**Background**
A solar module factory moves finished modules between its stations by hand truck, and glass breaks on the way. It needs a driverless carrier that works in aisles shared with people, together with the rack that holds the modules.

**Goals**
- Carry 1,500 kg, rack and modules together.
- Hold at least 26 modules of 2,465 x 1,134 x 30 mm, 30 kg each, without glass touching glass. Station handlers slide them in and out lengthwise, standing on a long edge.
- Travel at 0.9 m/s with the rack in line, and start fully loaded on a 3% ramp.
- Take up or set down a rack within 10 s.
- Hand over a rack either end forward, reversing it within 10 s. The chargers stand on one side of the lanes, so the carrier always enters the same end first. There are no spare stands.
- Run 6 hours on a charge.

**Constraints**
- At each station a rack rests on four existing stands, 580 mm high, at 1,840 x 2,740 mm centres, with 1,650 mm clear between them. Racks may stand 20 mm out of place.
- Loaded: at most 2,200 mm wide, 3,700 mm long and 2,600 mm high. Turning places are 4.4 m across.
- Carrier and empty rack: at most 1,600 kg.
- Concrete floor with dips and joints of 10 mm; abrasive glass dust.
- ISO 3691-4 applies. A dead carrier must be towable without power, and liftable without its rack.
- 150 carriers a year, each with one rack, at a works cost of EUR 45,000 a set. Tooling budget: EUR 30,000.
- The maker is a sheet-metal and welding shop. Its largest milling machine takes work 2 m long.

The designer's answer:

### Getting hold of 1,500 kg

A fork carrier that takes the rack by its end has the load's middle 1.45 m ahead of its front wheels. That is 1,500 x 1.45 = 2,175 kg m. A carrier of 1,250 kg would need its own middle 1.7 m behind those wheels, so the pair would be over 4.6 m long. The limit is 3.7 m.

The carrier therefore drives under the rack and raises it. The body is 2,800 x 1,380 x 490 mm, and 1,474 mm wide over the side scanners, in a gap of 1,650. With the lift down, the deck's cones pass 25 mm under a rack on its stands. At the top, the rack's feet are 40 mm clear of the stands.

The rack must also reverse relative to the carrier. Without spare stands to swap it on, that takes a turntable on the lift.

### Six supports on an uneven floor

Six wheel positions on a rigid frame would let a drive wheel hang over a dip. Instead the chassis rests on three 30 mm pins. Each side rocker joins a drive wheel to a front castor, and a rear rocker joins two castors. At 3 degrees a side rocker takes up 908 x tan 3° = 48 mm between its wheels.

The rack's middle lies 270 mm behind the drive axle, or 270 mm ahead of it when reversed. The side pins are 300 mm ahead, so the load's middle stays behind them either way. Reversed, the drive wheels carry (1,590/1,620) x (608/908) = 66% of the payload. With the carrier's own share that is about 7.5 kN a wheel. At a quarter turn the load's middle lies 270 mm to one side, and the wheel there carries about 9 kN, or 10 kN in an emergency stop. The hub reducer takes 12 kN.

### Driving and steering

The two drive wheels steer by their difference in speed. At 2,600 kg gross, a 3% ramp, 1.5% rolling loss and 0.3 m/s² ask 1,930 N, or 164 N m a wheel. A 1 kW servo gives 3.2 x 50 x 0.92 = 147 N m continuously, and the drive 400 N m at peak, so starting fits. Steady climbing asks 98 N m. At 60 rpm the 340 mm wheel runs 1.07 m/s.

Each wheel motor has a 4 N m brake. With 6 N m, as on the turn motor, a loaded carrier would stop at about 1.6 m/s², too near the 2.15 at which I estimate that the tail lifts with the rack reversed. These brakes give 1.6 x 4/6 = 1.1, and hold 4 x 50 = 200 N m a wheel where a 3% ramp asks 65. I leave the wheels' and castors' emergency loads at the figures for the harder stop.

The bought hub reducer brings its own bearings, seal and towing disconnect. That costs less than developing a wheel bearing for 300 wheels a year.

### Lifting in 206 mm of height

Load, deck and carriage weigh about 1,800 kg, or 17.7 kN. A scissor with 700 mm arms in the 206 mm left under the lowered carriage would need 17.7 / tan 17° = 58 kN of push, and would fill the middle, where the turn drive hangs. Hydraulics would bring oil near the modules.

Four 32 x 10 ball screws stand on a 540 mm square instead. One 750 W servo gives 2.4 x 30 x 0.82 x 2π / 0.01 m = 37 kN. Two toothed belts side by side link the screws. The whole load pulls 28 N m / 40.7 mm = 690 N, and one belt may carry 1,650 N. Unwatched, a first break would pass unseen and a second would drop the rack. So each taut belt holds in the roller plunger of its own switch, on a bracket under the lift base. A slack belt lets the plunger out, and the lift halts while the other belt carries. Four 40 mm posts in bronze bushes take the side loads.

The welded chassis is too long for the milling machine. Its ledges stay as welded, and shims under eight bolts bring the lift's seats into one plane. The lift base and carriage, both S355 plates, are faced.

### Turning the rack

The load's inertia is 1,500 x ((2.9² + 1.95²)/12 + 0.27²) = 1,640 kg m², and about 1,720 with the deck. A controlled stop at 0.7 rad/s² asks 1,200 N m. The drive gives 1,300 at peak through 350:1, and its brake holds 6 x 350 = 2,100.

The slewing ring is bought sealed, and a fabric bellows closes the well below it. A loaded deck turns only at the top of the stroke, and sinks only at 0 or 180 degrees. At a quarter turn a skid would land on the rack sensor's post. No wire crosses the turntable.

### A rack that protects glass

Two tiers of modules would stand over 3.2 m high, so there is one. Polypropylene combs with 36 mm slots at 62.5 mm pitch hold 29 modules upright, with 32.5 mm between them. Gates at both ends fold down outward, on gas springs, to clear the handlers' way. Two plug-in paddles come out to load the outer modules.

The deck's cones have 22 mm tips and enter 74 mm sockets, so they catch a rack (74 - 22)/2 = 26 mm off the cones. One socket is slotted to take up welding error.

### Plates, tubes and covers

At 150 sets a year, castings for the frame would spend the tooling budget. The chassis is laser-cut S235 plate with tenons that locate it for welding. Pin holes are reamed in line afterwards. Deck and rack are mainly sawn hollow section. The deck fits the milling machine, so its ring seat is milled after welding.

The two hoods are vacuum-formed ABS, since injection moulds of that size are out of reach. Their draft is at least 3 degrees, and their 7.5 mm screw holes let the plastic grow. Skirts and side covers are rolled or folded sheet. The wheel cores are sand cast iron, turned all over.

### Power, sensing and cables

A 51.2 V, 100 Ah pack sits behind the deck and lifts straight out once the rear hood is off. Six safety scanners look round the body. They allow full speed with the deck at 0 or 180 degrees. Reversed, the rack reaches 2 x 270 = 540 mm further ahead, and the fields with it. Down a 3% ramp the brakes leave 1.1 - 0.3 = 0.8 m/s², so a stop from 1.07 m/s takes 1.07² / (2 x 0.8) = 0.72 m. With 0.5 s, or 0.54 m, for scanner, controller and brakes, the fields must reach 0.54 + 0.72 + 0.54 = 1.8 m ahead of the nose; the scanners cover 3 m. Stop buttons and contact edges drop both main contactors and cut the brake supply, which closes the brakes. Two looms run along the floor through grommets, with free loops to rockers and carriage.

### Building and servicing

The chassis is welded, reamed and coated. Rockers go up from below and are pinned, then drives and wheels go in from outside. Trays and electrics follow. The lift is built on a bench and lowered in as a unit. The carriage follows as a second unit, with its turn drive and slewing ring, then covers, deck and rack. Reducer and motor come out sideways with the lift in place. Belts are inspected through two belly hatches.

### Check against the brief

- **1,500 kg:** not yet shown; lift 37 kN against 17.7, a drive wheel at most about 10 kN against 12; a castor at most about 5.4 kN, in an emergency stop, against 5.9, which is too close for an estimate. Castor loads must be measured, and the welded deck, rockers and rack worked out for strength and fatigue.
- **26 modules:** met, 29.
- **0.9 m/s in line:** met, 1.07 with the deck at 0 or at 180 degrees; at any other angle the carrier is held to 0.3.
- **3% start:** met, 164 N m of 400.
- **Lift in 10 s:** met, 110 mm at 14 mm/s = 8 s.
- **Reverse in 10 s:** met, 180° at 30°/s and 0.75 s for the ramps = about 7 s.
- **6 hours:** to be tested; 5.12 kWh, wholly used, allows a mean draw of 850 W. If a loaded shift draws more, the pack must grow.
- **Stands, and 20 mm out of place:** width met, 1,474 mm in 1,650; catch not shown, as 26 mm leaves 6 for the carrier's own stopping error, which has to be measured.
- **Loaded size:** met; about 1,960 wide, 2,350 high at full lift, and 3,350 long with the rack reversed.
- **Turning place:** met, 3.95 m.
- **1,600 kg:** estimated 1,450, to be weighed.
- **10 mm dips and joints:** dips met, with 48 mm of rocker travel; joints to be tested with the castors' 100 mm wheels. If they are 10 mm steps, starting over one with both front castors asks about 2 x 3.7 x 0.75 = 5.6 kN, and the drive peaks at 2 x 0.4 / 0.17 = 4.7. The buyer must say; steps would need larger castors.
- **Dust:** to be tested on the bellows, seals and scanner windows.
- **ISO 3691-4:** to be tested for braking, stability and detection of people, after a risk assessment.
- **Towing:** missed; the disconnects free the wheels, but nothing yet makes sure that a freed carrier is hitched.
- **Lifting:** met; four 700 kg eyes lift about 1,100 kg on a spreader.
- **Cost and tooling:** not costed; both need quotes before release. Laser-cut plate, shimmed ledges, formed hoods and bought reducers serve it.

These weak spots remain. With the rack reversed, I estimate that the tail would lift at 2.15 m/s², and that the brakes give 1.1; both need a test. A trial must also show that a cut belt lets its switch's plunger out. The scanners miss a strip under 20 mm wide along each flank; the standard's 70 mm upright test piece should still show there, which must be tried. A wheel that is disconnected for towing has no brake, so the carrier must first be chocked or hitched. The disconnects' key must stay locked in a rigid tow bar until that joins carrier and tug.

### The tow bar's lock

Two things have to be worked out: screws for the disconnects' caps that no common hexagon key turns, and a catch in the tow bar that frees their key only when both of its ends are hitched. The model that follows has neither, and its release waits for them.

design.py (build123d, millimetres) builds the pieces and their assembly, and ends with product, the parts list, where each made piece names the folder of its shop programs. Its other words: bodies: what moves as one, the first standing still; joins: how the copies of a body hold; joints: a tree, each at 0 in the pose drawn; stops: copies that meet at the end of a range; loops: pins that close a linkage; couples: gears, screws, belts and cables; rolls: how it runs on the floor; cables: drawn only; order: each copy with the way it comes from, and how far; show: about six seconds of the product at work; along: threaded on before the wire is fixed; slings: cloth or cord fast to two bodies; carries: the load of its use; yearly: how many are made in a year; spec: the ratings, loads, sizes and flows of such a product; drives: what moves each axis; tools: tool points with their payload. Part 1 of 6:

FILE: design.py
"""Underride jacking robot with a turntable, carrying a cage rack of solar modules.

The origin is on the floor between the drive wheels; the nose points to -y.
"""
import math
from collections import Counter, defaultdict

from build123d import *


# ---------------------------------------------------------------- body
HALF_W, NOSE, TAIL, TOP = 690, -1190, 1610, 490
CLEARANCE, CORNER_R = 50, 250
CORNER_X = HALF_W - CORNER_R
FRONT_SEAM, REAR_SEAM, SEAM_GAP = -330, 870, 2
HOOD_T, HOOD_EDGE_R = 3, 10
FRONT_HOOD_Z, CREASE_Z, REAR_HOOD_Z = 275, 420, 262
HOOD_DRAFT, BROW_LEAN = 3, 12  # degrees, below and above the crease
FACETS = [(490, NOSE), (605, -1112), (HALF_W, -930)]
RECESS_X, RECESS_MOUTH_X, RECESS_DEPTH = 250, 268, 26
BAY_FRONT, BAY_REAR, BAY_TOP, BAY_R = -780, -270, 315, 4
WELL_R = 485
SKIRT_T, FRONT_SKIRT_TOP, NOTCH_Z, SKIRT_END_TOP, REAR_SKIRT_TOP = 2, 215, 160, 265, 258
NOTCH_X, NOTCH_Y = 400, -890
REAR_SKIRT_TOE = 832
EDGE_T, EDGE_H, EDGE_LEAD, EDGE_LEAD_D = 8, 30, (-150, 68), 10
SIDE_T, SIDE_BEND_R, SHOULDER, TOP_COVER_X = 1.5, 3, 48, 600
SIDE_X = HALF_W - SKIRT_T  # inner face of skirts and side covers
ARCH_R, ARCH_Z, ARCH_LEG_Z, ARCH_TRIM_W = 197, 178, 118, 19
PANEL_W, PANEL_H, PANEL_T, PANEL_Z = 484, 200, 3, 378
PANEL_SCREWS = [(x, v) for x in (-218, 218) for v in (-76, 78)]
BUTTONS, KEY_SWITCH, PANEL_LAMP, DEPTH_CAMERA = [(110, 48), (110, -45), (180, -45)], (154, 6), (-193, -66), (32, 2)
LENS_AT, EMITTERS = (-12, 0), [(26, -17), (26, 17)]
RED_LAMP_X, RED_LAMP_Z, GREEN_LAMP_Z, LAMP_SCREWS = 390, 452, 388, [(-40, 0), (40, 0)]
HATCH_Y, HATCH_Z, HATCH_W, HATCH_H = 1030, 323, 260, 104
HATCH_SCREWS = [(u, v) for u in (-115, 115) for v in (-38, 38)]
FRONT_STOPS = [(-400, -1070), (400, -1070)]
REAR_STOPS, TAIL_LAMP_X = [(-330, 1530), (330, 1530)], 375
STOP_GUARD = (68, 60, 30, 2, 22.5)  # outside, inside, height, floor, hole
POST_AT, POST_W, POST_WALL, POST_H, POST_FOOT_T, POST_CAP_T, POST_LAMP_Z = (-415, -990), 70, 3, 136, 6, 6, 616
POST_FOOT, POST_SCREWS, POST_WAY, POST_WAY_D = (120, 84), [(-50, 0), (50, 0)], (15, 0), 16
GUIDE_R, GUIDE_W, GUIDE_ARC, GUIDE_Z, GUIDE_T = 239, 14, 48, 236, 12  # corner light guides, above the scanners' plane
GUIDE_SCREW_ANGLE = 18
ANTENNA_AT, ANTENNA, ANTENNA_WAY_D = (598, -530), (60, 40), 30

# ---------------------------------------------------------------- chassis
PAN_Z, PAN_T, PAN_X, PAN_FRONT, CAMERA_WAY_D = 52, 4, 686, -1050, 40
FLOOR = PAN_Z + PAN_T
WALL_T, CHEEK_T = 6, 8
FRAME_TOP = TOP - HOOD_T
WALL_TOP = FRAME_TOP - WALL_T
WEB_X, WEB_FRONT, WEB_REAR = 434, -1030, 1480
WEB_OUT = WEB_X + WALL_T
FORK_GAP = 132  # between the two walls that carry a pivot pin
CHEEK_X, CHEEK_REAR, CHEEK_TOP = WEB_OUT + FORK_GAP, 260, 380
FLANGE_IN, FLANGE_OUT = 422, 632
BAY_END, ARCH_POST_Y, OUTRIGGER_X = -356, -225, 668  # the outriggers' corners keep 8 from the front hood
OUTRIGGER_Y = [BAY_FRONT - WALL_T, BAY_END, CHEEK_REAR, REAR_SEAM - 3, 1110]  # front faces
SHELF_Z, ROOF_Z, NOSE_T, TAIL_BRACE_Z = 154, 268, 4, 236
SHELF_TOP = SHELF_Z + WALL_T
SKIRT_LUGS = [(x, NOSE + 32) for x in (-250, 250)]
TAB_T, TAB_SCREW_Z, SKIRT_POST_Y, SKIRT_SCREW_Z = 8, 100, -812, (100, 215)
SIDE_TABS_Y, REAR_TABS_Y, TAIL_TABS_X = (300, 780), (915, 1060), (-390, 390)
BELLOWS_SCREWS = [(-505, 0), (505, 0)] + [(a * x, b * y) for x, y in ((458, 213), (88, 497)) for a in (-1, 1) for b in (-1, 1)]
BAR_HOLE_X, BAR_HOLE_Y = 88, 14
CROSS_BAR_Y, CROSS_BAR = [-990, -511, 511, REAR_SEAM, 1440], (60, 8)
FRONT_HOOD_SCREWS = [(s * x, y) for s in (-1, 1) for x, y in ((605, -880), (605, -620), (605, -360), (BAR_HOLE_X, CROSS_BAR_Y[0] - BAR_HOLE_Y))]
REAR_HOOD_SCREWS = [(s * x, y) for s in (-1, 1) for x, y in ((605, 910), (605, 1150), (605, 1380), (BAR_HOLE_X, REAR_SEAM + BAR_HOLE_Y), (BAR_HOLE_X, CROSS_BAR_Y[4] + BAR_HOLE_Y))]
TOP_COVER_SCREWS, POWER_LID_SEAM = [(585, -305), (585, 300), (585, 570)], 600
POWER_LID_SCREWS = [(585, 630), (585, 835), (BAR_HOLE_X, REAR_SEAM - BAR_HOLE_Y)]
CONTROL_LID_Y, CONTROL_LID, LID_R, LID_LAP = -775, (720, 320), 20, 20  # the opening over the computer and the lamp board
CONTROL_LID_SCREWS = [(a * (CONTROL_LID[0] - LID_LAP) / 2, b * (CONTROL_LID[1] - LID_LAP) / 2) for a in (-0.9, 0, 0.9) for b in (-1, 1)]
BELLY_AT, BELLY, BELLY_LAP = [(0, -228), (0, 228)], (804, 240), 23  # the openings under the lift's belt
BELLY_SCREWS = [(x, y) for x in (-390, -130, 130, 390) for y in (-132, 132)]
HOOD_HOLE, ISOLATOR_X, FINGER_HOLE = 7.5, 646, 60  # the hoods' screw holes leave room for the plastic to grow
SIDE_COVER_SCREWS = [(616, y) for y in (-305, 80, 460, 835)]
SIDE_COVER_FEET = [(ARCH_POST_Y, SKIRT_SCREW_Z[1])] + [(y, TAB_SCREW_Z) for y in SIDE_TABS_Y]
LOOM_WAYS, LOOM_WAY = [(-230, 110), (230, 110)], (220, 56)
NOSE_WAYS, NOSE_WAY_D = [(0, 195), (EDGE_LEAD[0], 110), (-330, 215), (330, 215), (390, 115)], 40
CHARGE_WAY, BAY_WAY, LOOM_GUIDE_Y = (-500, 84), (-625, 385), -83
TENON, TENON_PLAY = 40, 0.2  # the walls stand with tenons in slots of the pan, which place them for welding
WEB_TENONS, CHEEK_TENONS, WALL_TENONS, OUTRIGGER_TENONS = (300, 700, 1000), (235,), (-300, 300), (640,)
# DIN 580 eye bolts M16 (700 kg each) go into four plates under plugs in the hoods to lift the bare robot, and into two sockets in the tail to tow it
EYE_THREAD, EYE_PLATE, EYE_WAY_D, EYE_X, TOW_BAR, TOW_TAP_DEPTH = 16, (60, 20), 50, 550, 40, 36
EYE_POINTS = [(s * EYE_X, y) for y in (OUTRIGGER_Y[0] - EYE_PLATE[0] / 2, OUTRIGGER_Y[4] + WALL_T + EYE_PLATE[0] / 2) for s in (-1, 1)]
TOW_POINTS, TOW_L = [(s * (CORNER_X - TOW_BAR / 2), TAIL_BRACE_Z - TOW_BAR / 2) for s in (-1, 1)], TAIL - SKIRT_T - WEB_REAR - WALL_T
FACING = 1  # stock on the plates that are machined flat
BLOCK, TRAY_T = (40, 12), 6
TRAY_Z = FLOOR + BLOCK[1]
TRAY_TOP = TRAY_Z + TRAY_T

# ---------------------------------------------------------------- wheels and rockers
WHEEL_D, WHEEL_W, WHEEL_X = 340, 90, 635
AXLE_Z = WHEEL_D / 2
WHEEL_RATIO, LIFT_RATIO, TURN_RATIO, PAYLOAD = 50, 30, 50, 1500
CORE_D, CORE_RECESS_D, CORE_WEB, HUB_D, WHEEL_PCD = 290, 236, 18, 150, 176
CORE_CHAMFER, CORE_LEAD = 2, 14  # the tyre is pressed on over the long one
ROCKER_X, ROCKER_T, ROCKER_TOP, ROCK = 550, 20, 255, 3
# The side pins lie ahead of the load's middle at every angle of the deck, so the tail stays down when the brakes fall
PIVOT_Y, FRONT_CASTOR_Y, REAR_AXLE_Y = -300, -908, 1320
BOSS_D, BOSS_PLAY, BOSS_L, PIN_D, PIN_L, PIN_OUT, PIN_HOLE = 60, 0.4, 123, 30, 170, 16, 30.04
PIVOT_BUSH = (PIN_D, 38, 40, 46, 4)  # bore, outside, length, flange, its thickness
KEEPER_T, KEEPER_SLOT, KEEPER_FLAT, KEEPER_SCREWS = 6, 6.4, 10, [(-18, 30), (18, 30)]
BUFFER_ARM, BUFFER_D, BUFFER_H, LUG_T = 370, 30, 20, 15
BUFFER_Z = AXLE_Z + (ROCKER_TOP - AXLE_Z) / math.cos(math.radians(ROCK)) + (BUFFER_ARM + BUFFER_D / 2) * math.tan(math.radians(ROCK))
CASTOR_H, CASTOR_D, CASTOR_W, TRAIL, CASTOR_PLATE, PAD_T = 165, 100, 35, 60, (135, 110, 8), 15
CASTOR_PITCH, CASTOR_WAY_D = CASTOR_W + 4.1, 240  # twin wheels, and the room in which they swivel
CASTOR_HOLES = [(x, y) for x in (-52.5, 52.5) for y in (-40, 40)]  # EN 12532 plate, 105 x 80
CLAMPING_HOLES = [(-600, 215), (-120, 215), (130, 225)]  # hold the side rocker on the machine and in the coating line
SPIGOT_D, SPIGOT_L, REDUCER_PCD = 120, 32, 148  # hub reducer
HUB_SEAT = WHEEL_X - CORE_WEB / 2 - ROCKER_X - ROCKER_T / 2  # from the rocker's face to the wheel's web
HUB_FACE, DISCONNECT_T, DISCONNECT_NOSE, DISCONNECT_SCREWS = HUB_SEAT + 45, 3, (10, 6), [(-19, 0), (19, 0)]
INPUT_BEARING = (52, 20, 32)  # in each reducer: diameter, and its faces from the motor's flange
MOTOR_W, MOTOR_PILOT, MOTOR_PCD, MOTOR_SHAFT = 80, 70, 90, 19  # 80 mm servo flange
DRIVE_MOTOR_L, AXIS_MOTOR_L, BRAKE_L, ENCODER_L, PLUG_OUT = 125, 105, 40, 30, 56  # a wheel motor passes through its rocker's bore

# ---------------------------------------------------------------- lift
LIFT_DOWN, LIFT_UP, OVERTRAVEL, LEAD = 50, 60, 4, 10
LOW_STOP, HIGH_STOP = -LIFT_DOWN - OVERTRAVEL, LIFT_UP + OVERTRAVEL
BASE_Z, BASE_T, CARRIAGE_Z, CARRIAGE_T = 236, 14, 510, 19
BASE_TOP, CARRIAGE_TOP = BASE_Z + BASE_T, CARRIAGE_Z + CARRIAGE_T
LEDGE_Y, LEDGE, LEDGE_WALL_Y = 368, (80, 15), 395
LIFT_SHIM = (50, 13, 3)  # side, slot, pack. The ledges stay as welded; 0.5 to 6 of shims under each bolt bring the lift's eight seats into one plane
LEDGE_Z = BASE_Z - LIFT_SHIM[2] - LEDGE[1]
BASE_BOLT_X, BASE_BOLT_Y, BASE_DOWEL_X = (-370, -130, 130, 370), 355, 200
JACK = 270
JACKS = [(-JACK, -JACK), (JACK, -JACK), (JACK, JACK), (-JACK, JACK)]
GUIDES = [(-370, -150), (370, -150), (370, 150), (-370, 150)]
SCREW_D, SCREW_Z, JOURNAL_D, JOURNAL_L = 32, 291, 25, 65
SCREW_THREAD_L = 230  # at the top stop the nut is more than a lead from the thread's end
NUT_D, NUT_L, NUT_FLANGE, NUT_PCD, NUT_Z = 50, 90, (80, 12), 65, 367  # DIN 69051 form B
BEARING_D, BEARING_W, BEARING_GAP, BEARING_THROAT = 52, 15, 18, 45  # 7205
BEARING_SEAT = BEARING_D - 0.025  # N7
HOUSING_D, HOUSING_FLANGE, HOUSING_PCD, HOUSING_SPIGOT = 70, (110, 12), 90, 10
COLUMN_D, COLUMN_SPIGOT, COLUMN_PCD, COLUMN_BORE = 85, (54, 4), 68, 42
POST_D, POST_SPIGOT_D, STOP_WASHER = 40, 30, (52, 8)
GUIDE_BUSH = (POST_D, 46, 40, 52, 3)
GUIDE_HOUSING_L = CARRIAGE_Z + LOW_STOP - GUIDE_BUSH[4] - BASE_TOP
POST_L = CARRIAGE_Z + HIGH_STOP - (BASE_TOP - COLUMN_SPIGOT[1] - GUIDE_BUSH[4])
# Shaft ends: diameter, length of the hub, key (DIN 6885 A: width, height, length), and the floor of its seat from the axis
PULLEY_END, PINION_END = (20, 52, (6, 6, 40), 6.5), (30, 40, (8, 7, 36), 11)
KEY_PLAY, MOTOR_KEY_W, END_WASHER_T = 0.3, 6, 3
BELT_PITCH, BELT_TEETH, BELT_W, BELT_BACK, BELT_LAND = 8, 350, 20, 1.55, 0.69  # HTD 8M; two belts, each of which holds the load alone
PULLEY_TEETH, PULLEY_FACE, BELT_MID, BELT_GAP = 32, 44, 28.5, 2
PULLEY_R = PULLEY_TEETH * BELT_PITCH / (2 * math.pi)
PULLEY_Z = SCREW_Z - JOURNAL_L
LIFT_DRIVE, ROLLER_X, ROLLER_D, ROLLER_W, ROLLER_COLLAR = (120, JACK), 195, 62, 46, 32
TENSION_BLOCK_AT, TENSION_BLOCK, TENSION_BLOCK_SCREWS, TENSION_SCREW_L = (ROLLER_X, 175), (50, 20, 16), [(-16, 0), (16, 0)], 70
GEAR_PILOT, GEAR_PCD, GEAR_DROP, GEAR_NECK = 80, 130, 120, 85  # right-angle reducers
GEARS = {"Lift": (90, 30, 24, PULLEY_END), "Turn": (104, 36, 21, PINION_END)}  # body, output shaft, its shoulder, its end
SWITCH_BRACKET_AT, SWITCH_HEIGHTS, BRACKET_T, BRACKET_H, BRACKET_FOOT, BRACKET_W = (-180, -JACK), (45, 175), 3, 192, 45, 50
BRACKET_SCREWS, SWITCH_OUT, SWITCH_SET, SWITCH_GAP, SWITCH_LEAD = [(30, -16), (30, 16)], 21, 8, 2, 3  # set in slots, each switch comes on 3 before its working end
# The two switches see only the flag of a steel vane under the carriage; its stem hangs beside their line, and the jack is 26 away
VANE_ASIDE, VANE_REACH = 50, 65
VANE_AT = (SWITCH_BRACKET_AT[0] - SWITCH_OUT - SWITCH_GAP - BRACKET_T, SWITCH_BRACKET_AT[1] + VANE_ASIDE)
VANE_FLAG = [CARRIAGE_Z + lift - BASE_TOP - z for lift, z in zip((LIFT_UP - SWITCH_LEAD, SWITCH_LEAD - LIFT_DOWN), SWITCH_HEIGHTS[::-1])]  # its edges, from the carriage
# Each taut belt holds in the roller plunger of a switch beside it; a slack or broken one lets it out
BELT_SWITCH, BELT_SWITCH_REACH, BELT_BRACKET_H = (16, 30, 50), 43, 64  # the switch's body, and its roller's reach when held in
BELT_SWITCH_DROPS = [BASE_Z - PULLEY_Z + BELT_MID - s * (BELT_GAP + BELT_W) / 2 for s in (1, -1)]  # below the lift base
BELT_BRACKET_AT = (JACK + PULLEY_R + BELT_BACK + BELT_SWITCH_REACH, -208)

# ---------------------------------------------------------------- turntable and deck
MODULE, RING_TEETH, PINION_TEETH, BACKLASH = 4, 140, 20, 0.2
PINION_AT = (0, -MODULE * (RING_TEETH + PINION_TEETH) / 2)
RING_BORE, RACE_D, RING_H, RING_STEP, INNER_PCD, OUTER_PCD = 375, 460, 55, 10, 410, 516
RING_SCREW_SEAT = 34
IN_LINE_SWITCHES, MARK_H = [(s * OUTER_PCD / 2, 0) for s in (-1, 1)], 6.4  # one screw head under the ring turns the first on at 0 degrees, the second at 180
RING_TOP, RING_SEAT, RING_SEAT_DEPTH = CARRIAGE_TOP + RING_H, (450, 580), 2  # milled in the welded deck
DISC_Z, DISC_T, DISC_D = RING_TOP - RING_SEAT_DEPTH, 15, 800
DECK_WINDOW = (430, 4)  # the rack camera looks through it
GUARD_Z, GUARD_T, GUARD_R = CARRIAGE_TOP + 40, 3, (375, 588)
GUARD_NOTCH_W = SCREW_D + 4  # the ball screws' ends pass the guard ring when the deck is down
GUARD_POSTS = [(-395, 0), (395, 0)] + [(x, y) for x in (-170, 170) for y in (-355, 355)]
BELLOWS_R, BELLOWS_FOLDS, CLOTH_T, CUFF_PCD = (545, 585), 3, 1.5, 1066
RACK_Y, BEARER_Y = 270, 470
# The deck ends short of the stop buttons and of the battery, whichever way round it stands.
# It sweeps a radius of 1000 and the sensor post begins at 1030, so it turns freely at any height
BEAM, BEAM_WALL, BEAM_X, BEAM_L, ARM_X, ARM_MITRE = 100, 4, 330, 1660, 610, 30
BEAM_Z = DISC_Z + DISC_T + BEAM / 2
SEAT_X, SEAT, DECK_PAD_X, DECK_PAD, CONE_X = 492, (216, 76, 12), 528, (126, 70, 5), 425
ARM_L = ARM_X - BEAM_X - BEAM / 2 - 25  # along its middle
CONE_D, CONE_TIP_D, CONE_H, CONE_SHANK, CONE_SEAT, CONE_BORE = 72, 22, 50, 12, 19, 17  # they find a rack that is 26 mm off
END_PLATE_X, END_PLATE_T, HANDLE_X, HANDLE_L, HANDLE_DROP = 470, 8, 305, 250, 10

# ---------------------------------------------------------------- rack
RACK_HALF_L, RACK_HALF_W, RACK_TOP = 1450, 975, 2290
SOCKET, SOCKET_OUT, SOCKET_D, SOCKET_SLOT = (250, 100, 6), 55, CONE_D + 2, 12  # one of the two in use is slotted toward the other
SOCKET_Z = BEAM_Z + BEAM / 2 + SEAT[2] + DECK_PAD[2]
KEEL_Z = SOCKET_Z + SOCKET[2]
KEEL, KEEL_X, KEEL_HALF_L = (50, 100), 655, 1320
RAIL, RAIL_Z, RACK_POST_DEPTH, HEAD_RAIL = 80, 850, 120, 60
RAIL_TOP, RAIL_X, RAIL_IN = RAIL_Z + RAIL, RACK_HALF_W - RAIL / 2, RACK_HALF_W - RAIL
SKID, SKID_Z, SKID_X, SKID_HALF_L, TOE_L = (100, 25), 630, 920, 1420, 180
LEG_L = RAIL_Z - SKID_Z - SKID[1]
LEG, LEGS_Y, FOOT, FOOT_WALL, FOOT_L = 70, (660, 1370), 60, 4, 70
LEG_X, RUNNER_X, RUNNER = 930, 900, (50, 30, 1630)
TOE_X = SKID_X - SKID[0] / 2 - TOE_L / 2
FENDER_D, FENDER_TAP_DEPTH, SIDE_FENDER_Y, END_FENDER_X = 60, 32, 1020, 750
RACK_WALL, KEEL_WALL, GUSSET_T = 2, 3, 4
SKID_WALL = 3  # the skids bear the loaded rack between its legs and its feet, and the toes are cut from the same tube
BUMP_X, BUMP, PAD_R = 690, (90, 68, 10), 6
TIE, COMB_Y, GATE_Y = 50, 470, 1240
TIE_Z = (RAIL_TOP + TIE / 2, RACK_TOP - RAIL - TIE / 2)
TIE_BUSH_D, ACCESS_D, COMB_SLEEVE_D, COMB_HOLE, COMB_PILOT, WASHER_T = 20, 20.2, 18, 21, 18.2, 2.5
TIE_L, STILE_X, EAR_L = 2 * RACK_HALF_W - 20, 700, 45
TIE_HOLES, STILE_OUT = [k * STILE_X / 2 for k in range(-2, 3)], STILE_X + TIE / 2
CODE_PLATE = (120, 285, 5)  # carries the rack's code over the turning axis
RACK_POST_L, LASHING_HOLE, LASHING_END = RACK_TOP - RAIL_TOP, 25, 52
GATE_T, GATE_BARS_Z, GATE_RAILS_Z, GATE_RODS_X, GATE_ROD = 40, (1062, 1596), (985, 2150), (-370, 0, 370), (8, 1100)
HINGE_Z, STILE_Z, GATE_PAD, HINGE_PIN, HINGE_PLAY, GATE_LUG_T = 960, 944, (36, 36, 6), (12, 25), 0.5, 15  # the gates fold down outward
HINGE_SHIMS, HINGE_HOLE = 2, 12.5  # none to four washers a side take up the two weldments' errors in width and centre the gate
# Two gas springs of 600 N carry each gate: they press it shut with 21 N m, and give 130 of its 137 N m when it lies flat
STRUT_X, STRUT_ARM, STRUT_FOOT, STRUT_TAP_DEPTH = 800, 90, (75, 284), 18  # the studs' seats; above the hinge; outside and below it
GAS_SPRING_L = 385  # length extended, between the balls' middles
GAS_SPRING_STROKE = 150  # stroke
GAS_SPRING_ROD = 8  # rod diameter
GAS_SPRING_TUBE = 18  # tube diameter
GAS_SPRING_BODY = 192  # tube length
GAS_SPRING_BALL = 10  # ball diameter
GAS_SPRING_RISE = 11  # ball's middle above the bracket
GAS_SPRING_HEAD = 16  # socket's outer diameter
GAS_SPRING_SHANK = 10  # socket's shank diameter
GAS_SPRING_END = 20  # ball's middle to the shank's end
GAS_SPRING_TH = 6  # stud's thread
GAS_SPRING_TL = 12.5  # length of the stud's thread
GAS_SPRING_HEX = 8  # across the stud's flats
GATE_MID = GATE_Y + GATE_PAD[2] + GATE_T / 2
STILE_L, RACK_TAG, MODULE_STOP, MODULE_STOP_Z = RACK_TOP - RAIL - STILE_Z, (240, 60, 2), (160, 50), 1010
CATCH_TUBE, CATCH_X, CATCH_GAP = (28, 2), 889, 4  # a plunger on each post finds the end of this tube 6 off its axis and 3 off in length
PLUNGER_D, PLUNGER_THREAD, PLUNGER_PIN, PLUNGER_TRAVEL = 20, 33, 12, 12
PADDLE_X, PADDLE_Y, PADDLE_Z, PADDLE, PADDLE_PIN_D = 800, 1410, 1770, (80, 40, 270), 16
PADDLE_PINS_Z, PADDLE_PIN_L = [PADDLE_Z + s * (PADDLE[2] / 2 - 20) for s in (-1, 1)], RACK_HALF_W - RACK_WALL - PADDLE_X - PADDLE[0] / 2
PADDLE_HOLES, THUMB_SCREW = (18, 10), (8, 20, 30, 6)  # in a post's inner and outer wall; thread, length, head, its height
VENT_D, POST_VENTS_Z, HEAD_HOLE_X = 12, (985, 1290), -865
TAG_HOLDER, TAG_SCREWS = (270, 68, 5), [(x, y) for x in (-113, 113) for y in (-23, 23)]
SIDE_TAG, SIDE_TAG_Y, DISC_TAG, DISC_TAGS = (250, 60, 2), 50, (28, 3), [(-120, -18), (-120, 18)]
PV_L, PV_H, PV_T, PV_Z, PV_PITCH, PV_COUNT = 2465, 1134, 30, 998, 62.5, 29
PV_RIM, PV_GLASS, PV_FACE, COMB_T = 11, 5, PV_T / 2 - 2, 15
COMB_HALF_L, COMB_BACK, COMB_FLOOR, COMB_SLOT, COMB_R, COMB_FLARE = RAIL_IN + 15, -20, PV_Z - TIE_Z[0], (PV_T + 6, 30), 3, 5

# ---------------------------------------------------------------- electrics
CONTROL_TRAY, POWER_TRAY = ((0, -750), (760, 400)), ((0, 640), (800, 380))
COMPUTER_AT, BOARD_AT, DIN_RAIL_AT, DIN_RAIL_L = (-220, -700), (200, -700), (0, -850), 600
SAFETY_X, ROUTER_X, BRAKE_RELAY_X, TERMINALS_X = -180, -20, 60, 160
SAFETY, ROUTER, BRAKE_RELAY, TERMINALS = (225, 100, 115), (80, 100, 100), (45, 100, 100), (120, 60, 55)
SERVO_AT = [(x, 562) for x in (-285, -95, 95, 285)]  # left wheel, turntable, lift, right wheel
CONVERTER_AT, BUS_AT, FUSE_AT = (-290, 730), (-90, 730), [(325, 740), (374, 740)]  # the fuses of the pack and of the service socket
CONTACTOR_AT = [(x, 730) for x in (150, 38, 232)]  # two for the drives, one for the charger
BRANCH_AT, PRECHARGE_AT = (190, 803), (CONTACTOR_AT[1][0], 803)
BATTERY_AT, BATTERY = (0, 1035), (520, 250, 230)
BOARD, BOARD_HOLES, STANDOFF_H = (110, 70, 1.6), [(x, y) for x in (-50, 50) for y in (-30, 30)], 10
# Six safety scanners watch all round. The one in the nose covers what the skirt hides from the two in the corners, and also serves to navigate.
# Those in the bays stand behind guards with their axes in the flanks' planes, and see along them; the one in the tail sees round both rear corners
NAV_SCANNER_AT, REAR_SCANNER_AT, BAY_SCANNER_AT = (0, -1125), (0, 1555), (HALF_W, -725)
CORNER_SCANNER_R, CORNER_SCANNER_ANGLE, SCANNER_W, NAV_SOCKETS = (185, 200), 35, 80, (-9, 9)  # left, right
SCANNER_GAP, SCANNER_STUD, SCANNER_STUD_IN = 10, 35, 9  # each is set for height and tilt, 5 either way, by the nuts on its four studs
SCANNER_SEAT_Z, SCANNER_BRACKET_Z = 98, 243  # the faces that carry the right corner's scanner and those in the bays
SCANNER_BRACKET, SCANNER_BRACKET_SCREWS = (159, 96, 50), [(-30, 32), (30, 32)]  # reach, width, height of its leg
SCANNER_SCREWS, CAMERA_SCREWS = [(x, y) for x in (-20, 20) for y in (-20, 20)], [(-33, 0), (33, 0)]
HORN_AT, HORN_PCD, DOCK_LINK_AT, SERVICE_AT, SERVICE_SOCKET = (-540, 226), 150, (650, -640), (-640, CHARGE_WAY[0]), (70, 100, 50)
CONTACT_AT, CONTACT_BLOCK, CONTACT_BAR, CONTACT_PITCH, CONTACT_SCREW_Y = (655, -425), (50, 55, 130), (10, 20, 170), 28, 50
TERMINAL_Y, CABLE_LUG = 90, (15, 2.5, 24)  # where each bar overhangs its block and takes a lug: its barrel's offset, palm and height
SERVO_PLUGS = {"motor": (30, -35), "supply": (30, 35), "encoder": (-10, -35), "switches": (-45, -35), "brakes": (-45, 0), "bus in": (-45, 35), "bus out": (-10, 35)}
COMPUTER_PLUGS, CONVERTER_PLUGS = [(80, y) for y in (-45, -15, 15, 45)], [(-52, 0), (52, 0)]
BUS_PLUGS, FUSE_PLUGS = [(x, y) for y in (-20, 20) for x in (-48, -16, 16, 48)] + [(0, 0)], [(-11, 30), (11, -30)]
BRANCH_PLUGS = [(-30, -11), (-30, 11), (30, -11), (30, 11)]  # charger, converter, and the two studs of the through bar
ISOLATOR_PLUGS = [(-18, 0), (18, 0), (0, 18)]  # pack, common, spare
PRECHARGE_PLUGS, BOX_SCREWS = [(-15, 0), (15, 0), (-35, 0)], [(-52, 0), (52, 0)]
CONTACTOR_PLUGS, BATTERY_PLUGS, DOCK_LINK_PLUG = [(-15, 0), (15, 0), (0, -20)], [(-150, -70), (150, -70), (0, -70)], (-28, 9)
LAMP_PLUGS, BOARD_SUPPLY_PLUG, BOARD_CONTROL_PLUG = [(x, -26) for x in range(-40, 41, 10)], (-35, 26), (24, 26)
SCANNER_H, SCAN_PLANE, SCANNER_TOP, SINK_D, FOOT_T = 56, 67, 95, 13.44, 4
SCAN_WINDOW_H, SCAN_WINDOW_ARC, SCAN_WINDOW_Z = 56, 68, TAIL_BRACE_Z - SCANNER_GAP - SCAN_PLANE  # it runs so many degrees round each rear corner
MULLION_W = 20
APRON = SCANNER_GAP + SCANNER_H
BAY_SCREWS = [(0, -35), (0, 35)]
TURN_CLIPS, LIFT_CLIPS = [(-102, 230, 10, 0), (-150, 230, 6, 0)], [(13, 300, 10, 0), (-12, 270, 6, 0)]  # x, y, cable, turn
CAMERA_CLIP, CLIP_T, CLIP_REACH = (-88, -230, 6, 0), 1.5, 9
IN_LINE_CLIPS, MONITOR_CLIPS = [(-50, -230, 4, 0), (40, -230, 4, 0)], [(170, -230, 6, 0), (92, -230, 6, 0)]
BASE_CLIPS = [*TURN_CLIPS, *LIFT_CLIPS, CAMERA_CLIP, *IN_LINE_CLIPS, *MONITOR_CLIPS]
HANGER_X, HANGER_Z = 300, FRAME_TOP - CROSS_BAR[1] + FLOOR  # loom guides that hang under the rear cross bars

SLIP, LEAD_IN, TAP_DEPTH, POST_TAP_DEPTH = 0.04, 0.8, 20, 28  # play of a spigot, chamfer of a bore, blind threads
LOOSE_M6, SWITCH_HOLE = 7.5, 12.5
DOWEL_D, DOWEL_SEAT, DOWEL_SLIP, DOWEL_L = 8, 7.97, 8.2, 24
DOWEL_SLOT = 2  # each of the slewing ring's races has one dowel in a hole, and one in a slot that points at it and takes up their error in pitch
EDGE_BREAK = 0.3  # on cut edges that a hand can meet, dressed before coating
BUSH_OVER, BAND_FIT, BAND_T = 0.04, 0.1, 5  # bushes come r7, for H7 seats; a press-on tyre's band comes 0.35 under its rim, and is drawn part stretched
FLOAT = 0.5  # guide posts and nut carriers find their places in the carriage, and are tightened last
PITCH = {3: 0.5, 4: 0.7, 5: 0.8, 6: 1, 8: 1.25, 10: 1.5, 12: 1.75, 16: 2}
CLEAR = {3: 3.4, 4: 4.5, 5: 5.5, 6: 6.6, 8: 9, 10: 11, 12: 13.5, 16: 18.5}
UP, DOWN, RIGHT, LEFT, BACK, FRONT = (0, 0, 1), (0, 0, -1), (1, 0, 0), (-1, 0, 0), (0, 1, 0), (0, -1, 0)
ON_BASE = (Align.CENTER, Align.CENTER, Align.MIN)
CUT = Mode.SUBTRACT


# ================================================================ features that many pieces share
def tan(degrees):
    return math.tan(math.radians(degrees))


def polar(r, degrees, about=(0, 0)):
    return about[0] + r * math.cos(math.radians(degrees)), about[1] + r * math.sin(math.radians(degrees))


def circle_of(pcd, count, start=0, about=(0, 0)):
    return [polar(pcd / 2, start + 360 * k / count, about) for k in range(count)]


def corners(dx, dy):
    return [(x, y) for x in (-dx / 2, dx / 2) for y in (-dy / 2, dy / 2)]


def about(centres, pattern):
    """The pattern repeated round each centre."""
    return [(cx + x, cy + y) for cx, cy in centres for x, y in pattern]


def frame(origin, z=UP, x=None):
    """A place whose z axis points along z."""
    return Location(Plane(origin, x_dir=x or (BACK if abs(Vector(z).X) > 0.99 else RIGHT), z_dir=z))


def holes(points, d):
    with Locations(*points):
        Circle(d / 2, mode=CUT)


def window(u0, v0, u1, v1, r=20, mode=CUT):
    with Locations(((u0 + u1) / 2, (v0 + v1) / 2)):
        if r:
            RectangleRounded(abs(u1 - u0), abs(v1 - v0), r, mode=mode)
        else:
            Rectangle(abs(u1 - u0), abs(v1 - v0), mode=mode)


def outline(*points, mode=Mode.ADD):
    area = sum(a[0] * b[1] - a[1] * b[0] for a, b in zip(points, points[1:] + points[:1]))
    Polygon(*(points if area > 0 else points[::-1]), align=None, mode=mode)


def both_sides(points):
    """A half outline completed by its mirror image."""
    return [*points, *((-u, v) for u, v in points[::-1])]


def disc(d, z0, z1, mode=Mode.ADD, at=((0, 0),)):
    with Locations(*((x, y, min(z0, z1)) for x, y in at)):
        Cylinder(d / 2, abs(z1 - z0), align=ON_BASE, mode=mode)


def slab(w, l, z0, z1, r=0, mode=Mode.ADD, at=((0, 0),)):
    with BuildSketch(Plane.XY.offset(min(z0, z1))) as plan:
        with Locations(*at):
            RectangleRounded(w, l, r) if r else Rectangle(w, l)
    extrude(plan.sketch, amount=abs(z1 - z0), mode=mode)


def rod(d, start, way, length, mode=Mode.ADD):
    with Locations(frame(start, way)):
        Cylinder(d / 2, length, align=ON_BASE, mode=mode)


def rims(part, *wanted):
    """The round edges of these (diameter, z) about the z axis."""
    return [e for e in part.edges().filter_by(GeomType.CIRCLE)
            if any(abs(2 * e.radius - d) < 0.01 and (e.arc_center - Vector(0, 0, z)).length < 0.01 for d, z in wanted)]


def break_edges(part, t, *diameters):
    """Chamfers a sheet or tube of thickness t on both of its skins: its outline, its windows and its circles of these diameters."""
    skins = [face for face in part.faces() if 2 * face.area / sum(e.length for e in face.edges()) > t + EDGE_BREAK]  # wider than a cut face
    borders = Counter(e for face in skins for e in face.edges())
    chamfer([e for e, count in borders.items() if count == 1 and (not e.is_closed or round(2 * e.radius, 2) in diameters)], EDGE_BREAK)


def hole_and_slot(dowels):
    """A hole for the first dowel, and for the second a slot along the line between them."""
    (x0, y0), (x1, y1) = dowels
    holes([(x0, y0)], DOWEL_SLIP)
    with Locations((x1, y1)):
        SlotCenterToCenter(DOWEL_SLOT, DOWEL_SLIP, rotation=math.degrees(math.atan2(y1 - y0, x1 - x0)), mode=CUT)


def tube(w, h, wall, length):
    """A length of hollow section along z, about its middle."""
    slab(w, h, -length / 2, length / 2, 2 * wall)
    slab(w - 2 * wall, h - 2 * wall, -length / 2, length / 2, wall, CUT)


def screw_way(at, way, across):
    """A hole for an M10 screw through a hollow section; its head passes the first wall and bears on the second."""
    rod(CLEAR[10], at, way, across, CUT)
    rod(ACCESS_D, at, way, across / 2, CUT)


def gear_face(teeth):
    """Involute teeth of 20 degrees, one of them centred on +x."""
    pitch_r = MODULE * teeth / 2
    base_r, root_r, tip_r = pitch_r * math.cos(math.radians(20)), pitch_r - 1.25 * MODULE, pitch_r + MODULE

    def half(r):
        pressure = math.acos(min(base_r / r, 1))
        return math.degrees((math.pi * MODULE / 2 - BACKLASH) / (2 * pitch_r) + tan(20) - math.radians(20) - math.tan(pressure) + pressure)

    start, edges = max(base_r, root_r), []
    foot = math.degrees(0.3 * MODULE / root_r) if start > root_r else 0  # the round that the hob leaves at the root
    radii = [start + (tip_r - start) * f for f in (0, 0.1, 0.3, 0.6, 1)]
    for k in range(teeth):
        a, b = 360 * k / teeth, 360 * (k + 1) / teeth
        for side in (-1, 1):
            edges.append(Edge.make_spline([Vector(polar(r, a + side * half(r))) for r in radii]))
            if foot:
                edges.append(Edge.make_spline([Vector(polar(r, a + side * (half(start) + f * foot))) for r, f in ((root_r, 1), (root_r + 0.5, 0.4), (root_r + 1.5, 0.05), (start, 0))]))
        edges.append(Edge.make_three_point_arc(polar(tip_r, a - half(tip_r)), polar(tip_r, a), polar(tip_r, a + half(tip_r))))
        edges.append(Edge.make_three_point_arc(polar(root_r, a + half(start) + foot), polar(root_r, (a + b) / 2), polar(root_r, b - half(start) - foot)))
    return Face(Wire(edges))


# Hole patterns that two mating pieces share
WHEEL_SCREWS, REDUCER_SCREWS = circle_of(WHEEL_PCD, 8, 22.5), circle_of(REDUCER_PCD, 8, 22.5)
MOTOR_SCREWS, GEAR_SCREWS = circle_of(MOTOR_PCD, 4, 45), circle_of(GEAR_PCD, 4, 45)
HOUSING_SCREWS, COLUMN_SCREWS = circle_of(HOUSING_PCD, 4, 45), circle_of(COLUMN_PCD, 4, 45)
NUT_SCREWS = [polar(NUT_PCD / 2, a) for a in (0, 45, 135, 180, 225, 315)]
INNER_SCREWS, OUTER_SCREWS = circle_of(INNER_PCD, 12, 15), circle_of(OUTER_PCD, 12, 15)
INNER_DOWELS, OUTER_DOWELS = circle_of(INNER_PCD, 2), circle_of(OUTER_PCD, 2, 90)
CUFF_SCREWS, HORN_SCREWS, WINDOW_SCREWS = circle_of(CUFF_PCD, 8, 22.5), circle_of(HORN_PCD, 4, 45), circle_of(402, 6)
BASE_BOLTS = [(x, s * BASE_BOLT_Y) for x in BASE_BOLT_X for s in (-1, 1)]
BASE_DOWELS = [(s * BASE_DOWEL_X, s * BASE_BOLT_Y) for s in (1, -1)]
COMPUTER_SCREWS, SERVO_SCREWS, CONVERTER_SCREWS = corners(216, 100), corners(144, 70), corners(150, 70)
BUS_SCREWS, CONTACTOR_SCREWS, FUSE_SCREWS = [(-72, 0), (72, 0)], [(0, -35), (0, 35)], [(0, -52), (0, 52)]
BATTERY_SCREWS, DIN_RAIL_SCREWS = corners(BATTERY[0] + 30, 200), [(-280, 0), (280, 0)]
HANDLE_SCREWS = [(s * HANDLE_L / 2, 0) for s in (-1, 1)]
LEFT_CORNER, RIGHT_CORNER = (-CORNER_X, NOSE + CORNER_R), (CORNER_X, NOSE + CORNER_R)
# The corner scanners in plan; x points along each one's socket
LEFT_SCANNER, RIGHT_SCANNER = (Pos(*polar(r, -90 + s * CORNER_SCANNER_ANGLE, centre)) * Rot(0, 0, 90 + s * (90 + CORNER_SCANNER_ANGLE))
                               for s, centre, r in zip((-1, 1), (LEFT_CORNER, RIGHT_CORNER), CORNER_SCANNER_R))
LIGHT_GUIDES = [(LEFT_CORNER, -90 - GUIDE_ARC / 2), (RIGHT_CORNER, -90 + GUIDE_ARC / 2)]
GUIDE_SCREWS = [polar(GUIDE_R, a + s * GUIDE_SCREW_ANGLE, c) for c, a in LIGHT_GUIDES for s in (-1, 1)]


def clip_screw(x, y, d, turn):
    return polar(d / 2 + CLIP_REACH, turn, (x, y))


def tray_screws(tray):
    return about([tray[0]], corners(tray[1][0] - 30, tray[1][1] - 30))


def on_wall(foot, heading, foot_z, z, lean):
    """A place on a hood's leaning wall: z points out of it, y up it. heading: the way that the wall faces in plan."""
    out = Vector(polar(1, heading))
    return frame(Vector(*foot, z) - out * (z - foot_z) * tan(lean), out + Vector(0, 0, tan(lean)), tuple(Vector(polar(1, heading + 90))))


CREASE_IN = (CREASE_Z - FRONT_HOOD_Z) * tan(HOOD_DRAFT)
FACET_MID = [(a + b) / 2 for a, b in zip(*FACETS[:2])]
FACET_ANGLE = math.degrees(math.atan2(FACETS[1][1] - FACETS[0][1], FACETS[1][0] - FACETS[0][0]))
PANEL_SEAT = on_wall((0, NOSE + RECESS_DEPTH), -90, FRONT_HOOD_Z, PANEL_Z, HOOD_DRAFT)
RED_LAMP_SEATS = [on_wall((s * RED_LAMP_X, NOSE + CREASE_IN), -90, CREASE_Z, RED_LAMP_Z, BROW_LEAN) for s in (-1, 1)]
GREEN_LAMP_SEATS = [on_wall((s * FACET_MID[0], FACET_MID[1]), -90 + s * FACET_ANGLE, FRONT_HOOD_Z, GREEN_LAMP_Z, HOOD_DRAFT) for s in (-1, 1)]
TAIL_LAMP_SEATS = [on_wall((s * TAIL_LAMP_X, TAIL), 90, REAR_HOOD_Z, GREEN_LAMP_Z, HOOD_DRAFT) for s in (-1, 1)]
HATCH_SEAT = on_wall((HALF_W, HATCH_Y), 0, REAR_HOOD_Z, HATCH_Z, HOOD_DRAFT)
HOOD_TOP, LAMP_HOLES = Pos(0, 0, TOP), [(LAMP_SCREWS, CLEAR[4]), ([(0, 0)], 12)]
FRONT_HOOD_HOLES = [  # wall, points on it, diameter
    (HOOD_TOP, FRONT_HOOD_SCREWS + about([POST_AT], POST_SCREWS) + [p for p in BELLOWS_SCREWS if p[1] < FRONT_SEAM], HOOD_HOLE),
    (HOOD_TOP, FRONT_STOPS, 22.3), (HOOD_TOP, about([POST_AT], [POST_WAY]), POST_WAY_D + 9), (HOOD_TOP, [ANTENNA_AT], 16.2), (HOOD_TOP, EYE_POINTS[:2], EYE_WAY_D),
    (PANEL_SEAT, PANEL_SCREWS, CLEAR[5]), (PANEL_SEAT, BUTTONS, 16.2), (PANEL_SEAT, [KEY_SWITCH], 22.3), (PANEL_SEAT, [PANEL_LAMP, DEPTH_CAMERA], 16),
    (PANEL_SEAT, about([DEPTH_CAMERA], LAMP_SCREWS), CLEAR[4]),
    *((seat, *pattern) for seat in RED_LAMP_SEATS + GREEN_LAMP_SEATS for pattern in LAMP_HOLES)]
REAR_HOOD_HOLES = [(HOOD_TOP, REAR_HOOD_SCREWS, HOOD_HOLE), (HOOD_TOP, REAR_STOPS, 22.3), (HATCH_SEAT, HATCH_SCREWS, CLEAR[5]), (HATCH_SEAT, [(0, 0)], FINGER_HOLE),
                   (HOOD_TOP, EYE_POINTS[2:], EYE_WAY_D), *((seat, *pattern) for seat in TAIL_LAMP_SEATS for pattern in LAMP_HOLES)]


def belt_runs(roller_y):
    """The belt's pitch line, anticlockwise: for each wheel its centre, its radius (negative on the belt's back),
    the heading at which the belt arrives, the angle that it wraps and the straight run that follows."""
    wheels = [(c, PULLEY_R) for c in JACKS[:3]] + [((ROLLER_X, roller_y), -ROLLER_D / 2 - BELT_BACK), (LIFT_DRIVE, PULLEY_R), (JACKS[3], PULLEY_R)]
    spans = []
    for (a, ra), (b, rb) in zip(wheels, wheels[1:] + wheels[:1]):
        far = math.dist(a, b)
        spans.append((math.degrees(math.atan2(b[1] - a[1], b[0] - a[0]) - math.asin((rb - ra) / far)), math.sqrt(far ** 2 - (rb - ra) ** 2)))
    return [(c, r, came, (math.copysign(1, r) * (leaves - came)) % 360, run) for (c, r), (came, _), (leaves, run) in zip(wheels, spans[-1:] + spans[:-1], spans)]


def tight_roller():
    """Where the tension roller stands in its slot when the belt is taut."""
    y = 130
    for _ in range(8):
        y += (sum(abs(r) * math.radians(wrap) + run for _, r, _, wrap, run in belt_runs(y)) - BELT_TEETH * BELT_PITCH) / 2
    return y


ROLLER_Y = tight_roller()
BELT_RUNS = belt_runs(ROLLER_Y)


def belt_point(s, out):
    """The point that lies s along the pitch line and out toward the belt's back."""
    for centre, r, came, wrap, run in BELT_RUNS:
        arc = abs(r) * math.radians(wrap)
        if s <= arc + run + 1e-6:
            heading = came + math.degrees(min(s, arc) / r)
            return polar(max(s - arc, 0), heading, polar(r + out, heading - 90, centre))
        s -= arc + run


def pulley_clock(centre):
    """The angle at which a groove of the pulley there takes a tooth of the belt."""
    s = 0
    for c, r, came, wrap, run in BELT_RUNS:
        if c == centre:
            return came - 90 + math.degrees(((BELT_PITCH / 2 - s) % BELT_PITCH) / r)
        s += abs(r) * math.radians(wrap) + run


# ================================================================ hoods, covers and skirts
def front_plan(z, wall):
    """The front hood's outline at height z, a wall's thickness inside its skin. It runs on past the seam."""
    draft = (z - FRONT_HOOD_Z) * tan(HOOD_DRAFT)
    lean = draft if z <= CREASE_Z else CREASE_IN + (z - CREASE_Z) * tan(BROW_LEAN)
    points = [Vector(p) for p in both_sides([(RECESS_X, NOSE + RECESS_DEPTH), (RECESS_MOUTH_X, NOSE), *FACETS, (HALF_W, FRONT_SEAM + 90)])]
    radii = [12 + wall, 12 - wall, 40 - wall, 40 - wall, 150 - wall, 40 - wall]
    sides = []  # each side's inward normal and its distance from the origin; the last is the recess, which has no crease
    for k, (a, b) in enumerate(zip(points, points[1:] + points[:1])):
        n = Vector(UP).cross(b - a).normalized()
        sides.append((n, n.dot(a) + wall + (draft if k == len(points) - 1 else lean)))
    meets = [((c * n.Y - d * m.Y) / m.cross(n).Z, (d * m.X - c * n.X) / m.cross(n).Z) for (m, c), (n, d) in zip(sides[-1:] + sides[:-1], sides)]
    with BuildSketch(Plane.XY.offset(z)) as plan:
        outline(*meets)
        for point, r in zip(meets, radii + radii[::-1]):
            fillet(plan.vertices().sort_by_distance((*point, 0))[0], r)
    return plan.sketch.face()


def front_form(wall, foot=FRONT_HOOD_Z):
    with BuildPart() as form:
        loft([front_plan(z, wall) for z in (foot, CREASE_Z, TOP - wall)], ruled=True)
        fillet(form.edges().group_by(Axis.Z)[-1], HOOD_EDGE_R - wall)
    return form.part


def rear_form(wall, foot=REAR_HOOD_Z):
    with BuildPart() as form:
        for z in (foot, TOP - wall):
            inset = wall + (z - REAR_HOOD_Z) * tan(HOOD_DRAFT)
            with BuildSketch(Plane.XY.offset(z)) as plan:
                window(inset - HALF_W, REAR_SEAM - 80 + inset, HALF_W - inset, TAIL - inset, 0, Mode.ADD)
                fillet(plan.vertices().group_by(Axis.Y)[-1], CORNER_R - inset)
                fillet(plan.vertices().group_by(Axis.Y)[0], 50 - inset)
        loft(ruled=True)
        fillet(form.edges().group_by(Axis.Z)[-1], HOOD_EDGE_R - wall)
    return form.part


def pierce(table):
    for wall, points, d in table:
        with Locations(*(wall * Pos(*p) for p in points)):
            Cylinder(d / 2, 4 * HOOD_T, mode=CUT)

def make_front_hood():
    with BuildPart() as hood:
        add(front_form(0))
        add(front_form(HOOD_T, FRONT_HOOD_Z - 1), mode=CUT)
        split(bisect_by=Plane.XZ.offset(-FRONT_SEAM))
        disc(2 * WELL_R, FRAME_TOP - 1, TOP + 1, CUT)
        slab(*CONTROL_LID, FRAME_TOP - 1, TOP + 1, LID_R, CUT, [(0, CONTROL_LID_Y)])
        with BuildSketch(Plane.YZ):  # service bays
            window(BAY_FRONT, FRONT_HOOD_Z - 50, 0, BAY_TOP, BAY_R, Mode.ADD)
        extrude(amount=HALF_W + 1, both=True, mode=CUT)
        pierce(FRONT_HOOD_HOLES)
    return hood.part


def make_rear_hood():
    with BuildPart() as hood:
        add(rear_form(0))
        add(rear_form(HOOD_T, REAR_HOOD_Z - 1), mode=CUT)
        split(bisect_by=Plane.XZ.offset(-REAR_SEAM), keep=Keep.BOTTOM)
        pierce(REAR_HOOD_HOLES)
    return hood.part


def side_view(top):
    """The side cover seen from the side, in (y, z), up to the height top."""
    front, rear = FRONT_SEAM + SEAM_GAP, REAR_SEAM - SEAM_GAP
    with BuildSketch() as view:
        outline((front, top), (front, BAY_TOP), (BAY_REAR, BAY_TOP - 30), (BAY_REAR, ARCH_LEG_Z), (0, ARCH_LEG_Z), (0, CLEARANCE),
                (REAR_SKIRT_TOE - SEAM_GAP, CLEARANCE), (rear, REAR_SKIRT_TOP), (rear, top))
        holes([(0, ARCH_Z)], 2 * ARCH_R)
        window(-ARCH_R, 0, ARCH_R, ARCH_Z, 0)
        fillet([v for v in view.vertices() if v.Y <= ARCH_LEG_Z + 0.1], 6)
        holes(SIDE_COVER_FEET, LOOSE_M6)
    return view.sketch


def make_right_side_cover():
    t, mitre = SIDE_T, SIDE_T * tan(22.5)
    inner = [(SIDE_X, CLEARANCE), (SIDE_X, FRAME_TOP - SHOULDER), (SIDE_X - SHOULDER, FRAME_TOP), (TOP_COVER_X + SEAM_GAP, FRAME_TOP)]
    outer = [(x + dx, z + dz) for (x, z), (dx, dz) in zip(inner, ((t, 0), (t, mitre), (mitre, t), (0, t)))]
    with BuildPart() as cover:
        with BuildSketch(Plane.XZ) as section:
            outline(*inner, *outer[::-1])
            for points, r in ((inner, SIDE_BEND_R), (outer, SIDE_BEND_R + t)):
                fillet([section.vertices().sort_by_distance((*p, 0))[0] for p in points[1:3]], r)
        extrude(amount=REAR_SEAM, both=True)
        with BuildSketch(Plane.YZ):
            add(side_view(TOP))
        extrude(amount=HALF_W + 1, mode=Mode.INTERSECT)
        break_edges(cover, t)
        disc(6.6, FRAME_TOP, TOP, CUT, SIDE_COVER_SCREWS)
    return cover.part


def make_left_side_cover():
    with BuildPart() as cover:
        add(make_right_side_cover())
        mirror(about=Plane.YZ, mode=Mode.REPLACE)
    return cover.part


def make_arch_trim():
    with BuildPart() as trim:
        with BuildSketch():
            for r, mode in ((ARCH_R + ARCH_TRIM_W, Mode.ADD), (ARCH_R, CUT)):
                SlotCenterToCenter(2 * ARCH_Z, 2 * r, rotation=90, mode=mode)
            window(-HALF_W, ARCH_LEG_Z + 6, HALF_W, TOP, 0, Mode.INTERSECT)
        extrude(amount=SIDE_T)
        break_edges(trim, SIDE_T)
    return trim.part


def make_top_cover():
    with BuildPart() as cover:
        with BuildSketch():
            window(SEAM_GAP / 2, FRONT_SEAM + SEAM_GAP, TOP_COVER_X, POWER_LID_SEAM - SEAM_GAP, 3, Mode.ADD)
            Circle(WELL_R, mode=CUT)
            holes(TOP_COVER_SCREWS + [(x, y) for x, y in BELLOWS_SCREWS if x > 0 and y > FRONT_SEAM], 6)
        extrude(amount=HOOD_T)
        break_edges(cover, HOOD_T)
    return cover.part


def make_power_lid():
    with BuildPart() as lid:
        with BuildSketch():
            window(-TOP_COVER_X, POWER_LID_SEAM, TOP_COVER_X, REAR_SEAM - SEAM_GAP, 3, Mode.ADD)
            holes(both_sides(POWER_LID_SCREWS), 6)
        extrude(amount=HOOD_T)
        break_edges(lid, HOOD_T)
    return lid.part


def make_control_lid():
    with BuildPart() as lid:
        with BuildSketch():
            RectangleRounded(*(side - 2 * SEAM_GAP for side in CONTROL_LID), LID_R - SEAM_GAP)
            holes(CONTROL_LID_SCREWS, 6)
        extrude(amount=HOOD_T)
        break_edges(lid, HOOD_T)
    return lid.part


def make_lid_frame():  # bonded under the hood with elastic adhesive
    with BuildPart() as rim:
        with BuildSketch():
            for lap, mode in ((LID_LAP, Mode.ADD), (-LID_LAP, CUT)):
                RectangleRounded(*(side + 2 * lap for side in CONTROL_LID), LID_R, mode=mode)
            holes(CONTROL_LID_SCREWS, 5)
        extrude(amount=WALL_T)
    return rim.part


def make_belly_hatch():
    with BuildPart() as hatch:
        with BuildSketch():
            RectangleRounded(*(side + 2 * BELLY_LAP for side in BELLY), LID_R)
            holes(BELLY_SCREWS, 5)
        extrude(amount=PAN_Z - CLEARANCE)
        break_edges(hatch, PAN_Z - CLEARANCE)
    return hatch.part


def end_band(end, reach, outside, t, z0, z1):
    """A band of thickness t that wraps the body's end at y = end and runs along both sides to y = reach."""
    way = math.copysign(1, end)
    with BuildSketch(Plane.XY.offset(z0)) as plan:
        for grow, mode in ((outside, Mode.ADD), (outside - t, CUT)):
            window(-HALF_W - grow, 0, HALF_W + grow, end + way * grow, CORNER_R + grow, mode)
        window(-2 * HALF_W, -way, 2 * HALF_W, reach, 0)
    extrude(plan.sketch, amount=z1 - z0)


def make_front_skirt():
    with BuildPart() as skirt:
        end_band(NOSE, BAY_FRONT, 0, SKIRT_T, CLEARANCE, SKIRT_END_TOP)
        with BuildSketch(Plane.XZ.offset(-NOTCH_Y)):  # scanner slot, deeper at the corners
            outline(*both_sides([(NOTCH_X, FRONT_SKIRT_TOP), (NOTCH_X + 10, NOTCH_Z), (HALF_W + 1, NOTCH_Z), (HALF_W + 1, TOP)]))
        extrude(amount=NOTCH_Y - NOSE + 1, mode=CUT)
        break_edges(skirt, SKIRT_T)
        for z in SKIRT_SCREW_Z:
            rod(LOOSE_M6, (-HALF_W, SKIRT_POST_Y, z), RIGHT, 2 * HALF_W, CUT)
        rod(EDGE_LEAD_D, (EDGE_LEAD[0], NOSE, EDGE_LEAD[1]), BACK, SKIRT_T, CUT)
    return skirt.part


def make_rear_skirt():
    with BuildPart() as skirt:
        end_band(TAIL, REAR_SKIRT_TOE, 0, SKIRT_T, CLEARANCE, REAR_SKIRT_TOP)
        with BuildSketch(Plane.YZ):  # raked ends
            outline((REAR_SKIRT_TOE, CLEARANCE), (REAR_SEAM, REAR_SKIRT_TOP), (REAR_SKIRT_TOE, REAR_SKIRT_TOP))
        extrude(amount=HALF_W + 1, both=True, mode=CUT)
        with BuildSketch(Plane.XY.offset(SCAN_WINDOW_Z)):  # the tail scanner's window
            centre = (CORNER_X, TAIL - CORNER_R)
            outline(*both_sides([centre, *(polar(2 * CORNER_R, a, centre) for a in (90 - SCAN_WINDOW_ARC, 90))]))
            with Locations(*((x, TAIL) for x, _ in TOW_POINTS)):  # the scanner sees these mullions nearly edge on
                Rectangle(MULLION_W, MULLION_W, mode=CUT)
        extrude(amount=SCAN_WINDOW_H / 2, both=True, mode=CUT)
        break_edges(skirt, SKIRT_T)
        for x, z in TOW_POINTS:
            rod(CLEAR[EYE_THREAD], (x, TAIL, z), FRONT, SKIRT_T, CUT)
        for y in REAR_TABS_Y:
            rod(LOOSE_M6, (-HALF_W, y, TAB_SCREW_Z), RIGHT, 2 * HALF_W, CUT)
        for x in TAIL_TABS_X:
            rod(LOOSE_M6, (x, TAIL, TAB_SCREW_Z), FRONT, SKIRT_T, CUT)
        rod(EDGE_LEAD_D, (EDGE_LEAD[0], TAIL, EDGE_LEAD[1]), FRONT, SKIRT_T, CUT)
    return skirt.part


def make_skirt_lug():
    with BuildPart() as lug:
        with BuildSketch() as plan:
            window(-20, NOSE + SKIRT_T - SKIRT_LUGS[0][1], 20, 14, 0, Mode.ADD)
            fillet(plan.vertices().group_by(Axis.Y)[-1], 5)
            holes([(0, 0)], LOOSE_M6)
        extrude(amount=NOSE_T)
    return lug.part


def make_front_panel():
    with BuildPart() as panel:
        with BuildSketch():
            RectangleRounded(PANEL_W, PANEL_H, 14)
            holes(PANEL_SCREWS, CLEAR[5])
            holes(BUTTONS, 16.2)
            holes([KEY_SWITCH], 22.3)  # IEC 60947-5-1 mounting hole
            holes([PANEL_LAMP], 12)
            holes([DEPTH_CAMERA], 16)
            holes(about([DEPTH_CAMERA], LAMP_SCREWS), CLEAR[4])
        extrude(amount=PANEL_T)
        break_edges(panel, PANEL_T)
    return panel.part


def make_isolator_plate():
    with BuildPart() as plate:
        with BuildSketch():
            RectangleRounded(HATCH_W, HATCH_H, 8)
            holes(HATCH_SCREWS, CLEAR[5])
            holes([(0, 0)], FINGER_HOLE)
        extrude(amount=PANEL_T)
    return plate.part


def make_stop_guard():
    d, inside, height, floor, hole = STOP_GUARD
    with BuildPart() as guard:
        disc(d, 0, height)
        disc(inside, floor, height, CUT)
        disc(hole, 0, floor, CUT)
        chamfer(rims(guard, (d, height), (inside, height)), 1)
    return guard.part


def make_light_guide():
    with BuildPart() as guide:
        with BuildSketch():
            Circle(GUIDE_R + GUIDE_W / 2)
            Circle(GUIDE_R - GUIDE_W / 2, mode=CUT)
            outline((0, 0), polar(2 * GUIDE_R, -GUIDE_ARC / 2), polar(2 * GUIDE_R, GUIDE_ARC / 2), mode=Mode.INTERSECT)
            holes([polar(GUIDE_R, s * GUIDE_SCREW_ANGLE) for s in (-1, 1)], 4)
        extrude(amount=GUIDE_T)
    return guide.part


def make_sensor_post():
    with BuildPart() as post:
        tube(POST_W, POST_W, POST_WALL, POST_H)
        rod(12, (0, 0, POST_LAMP_Z - TOP - POST_FOOT_T - POST_H / 2), FRONT, POST_W, CUT)
    return post.part
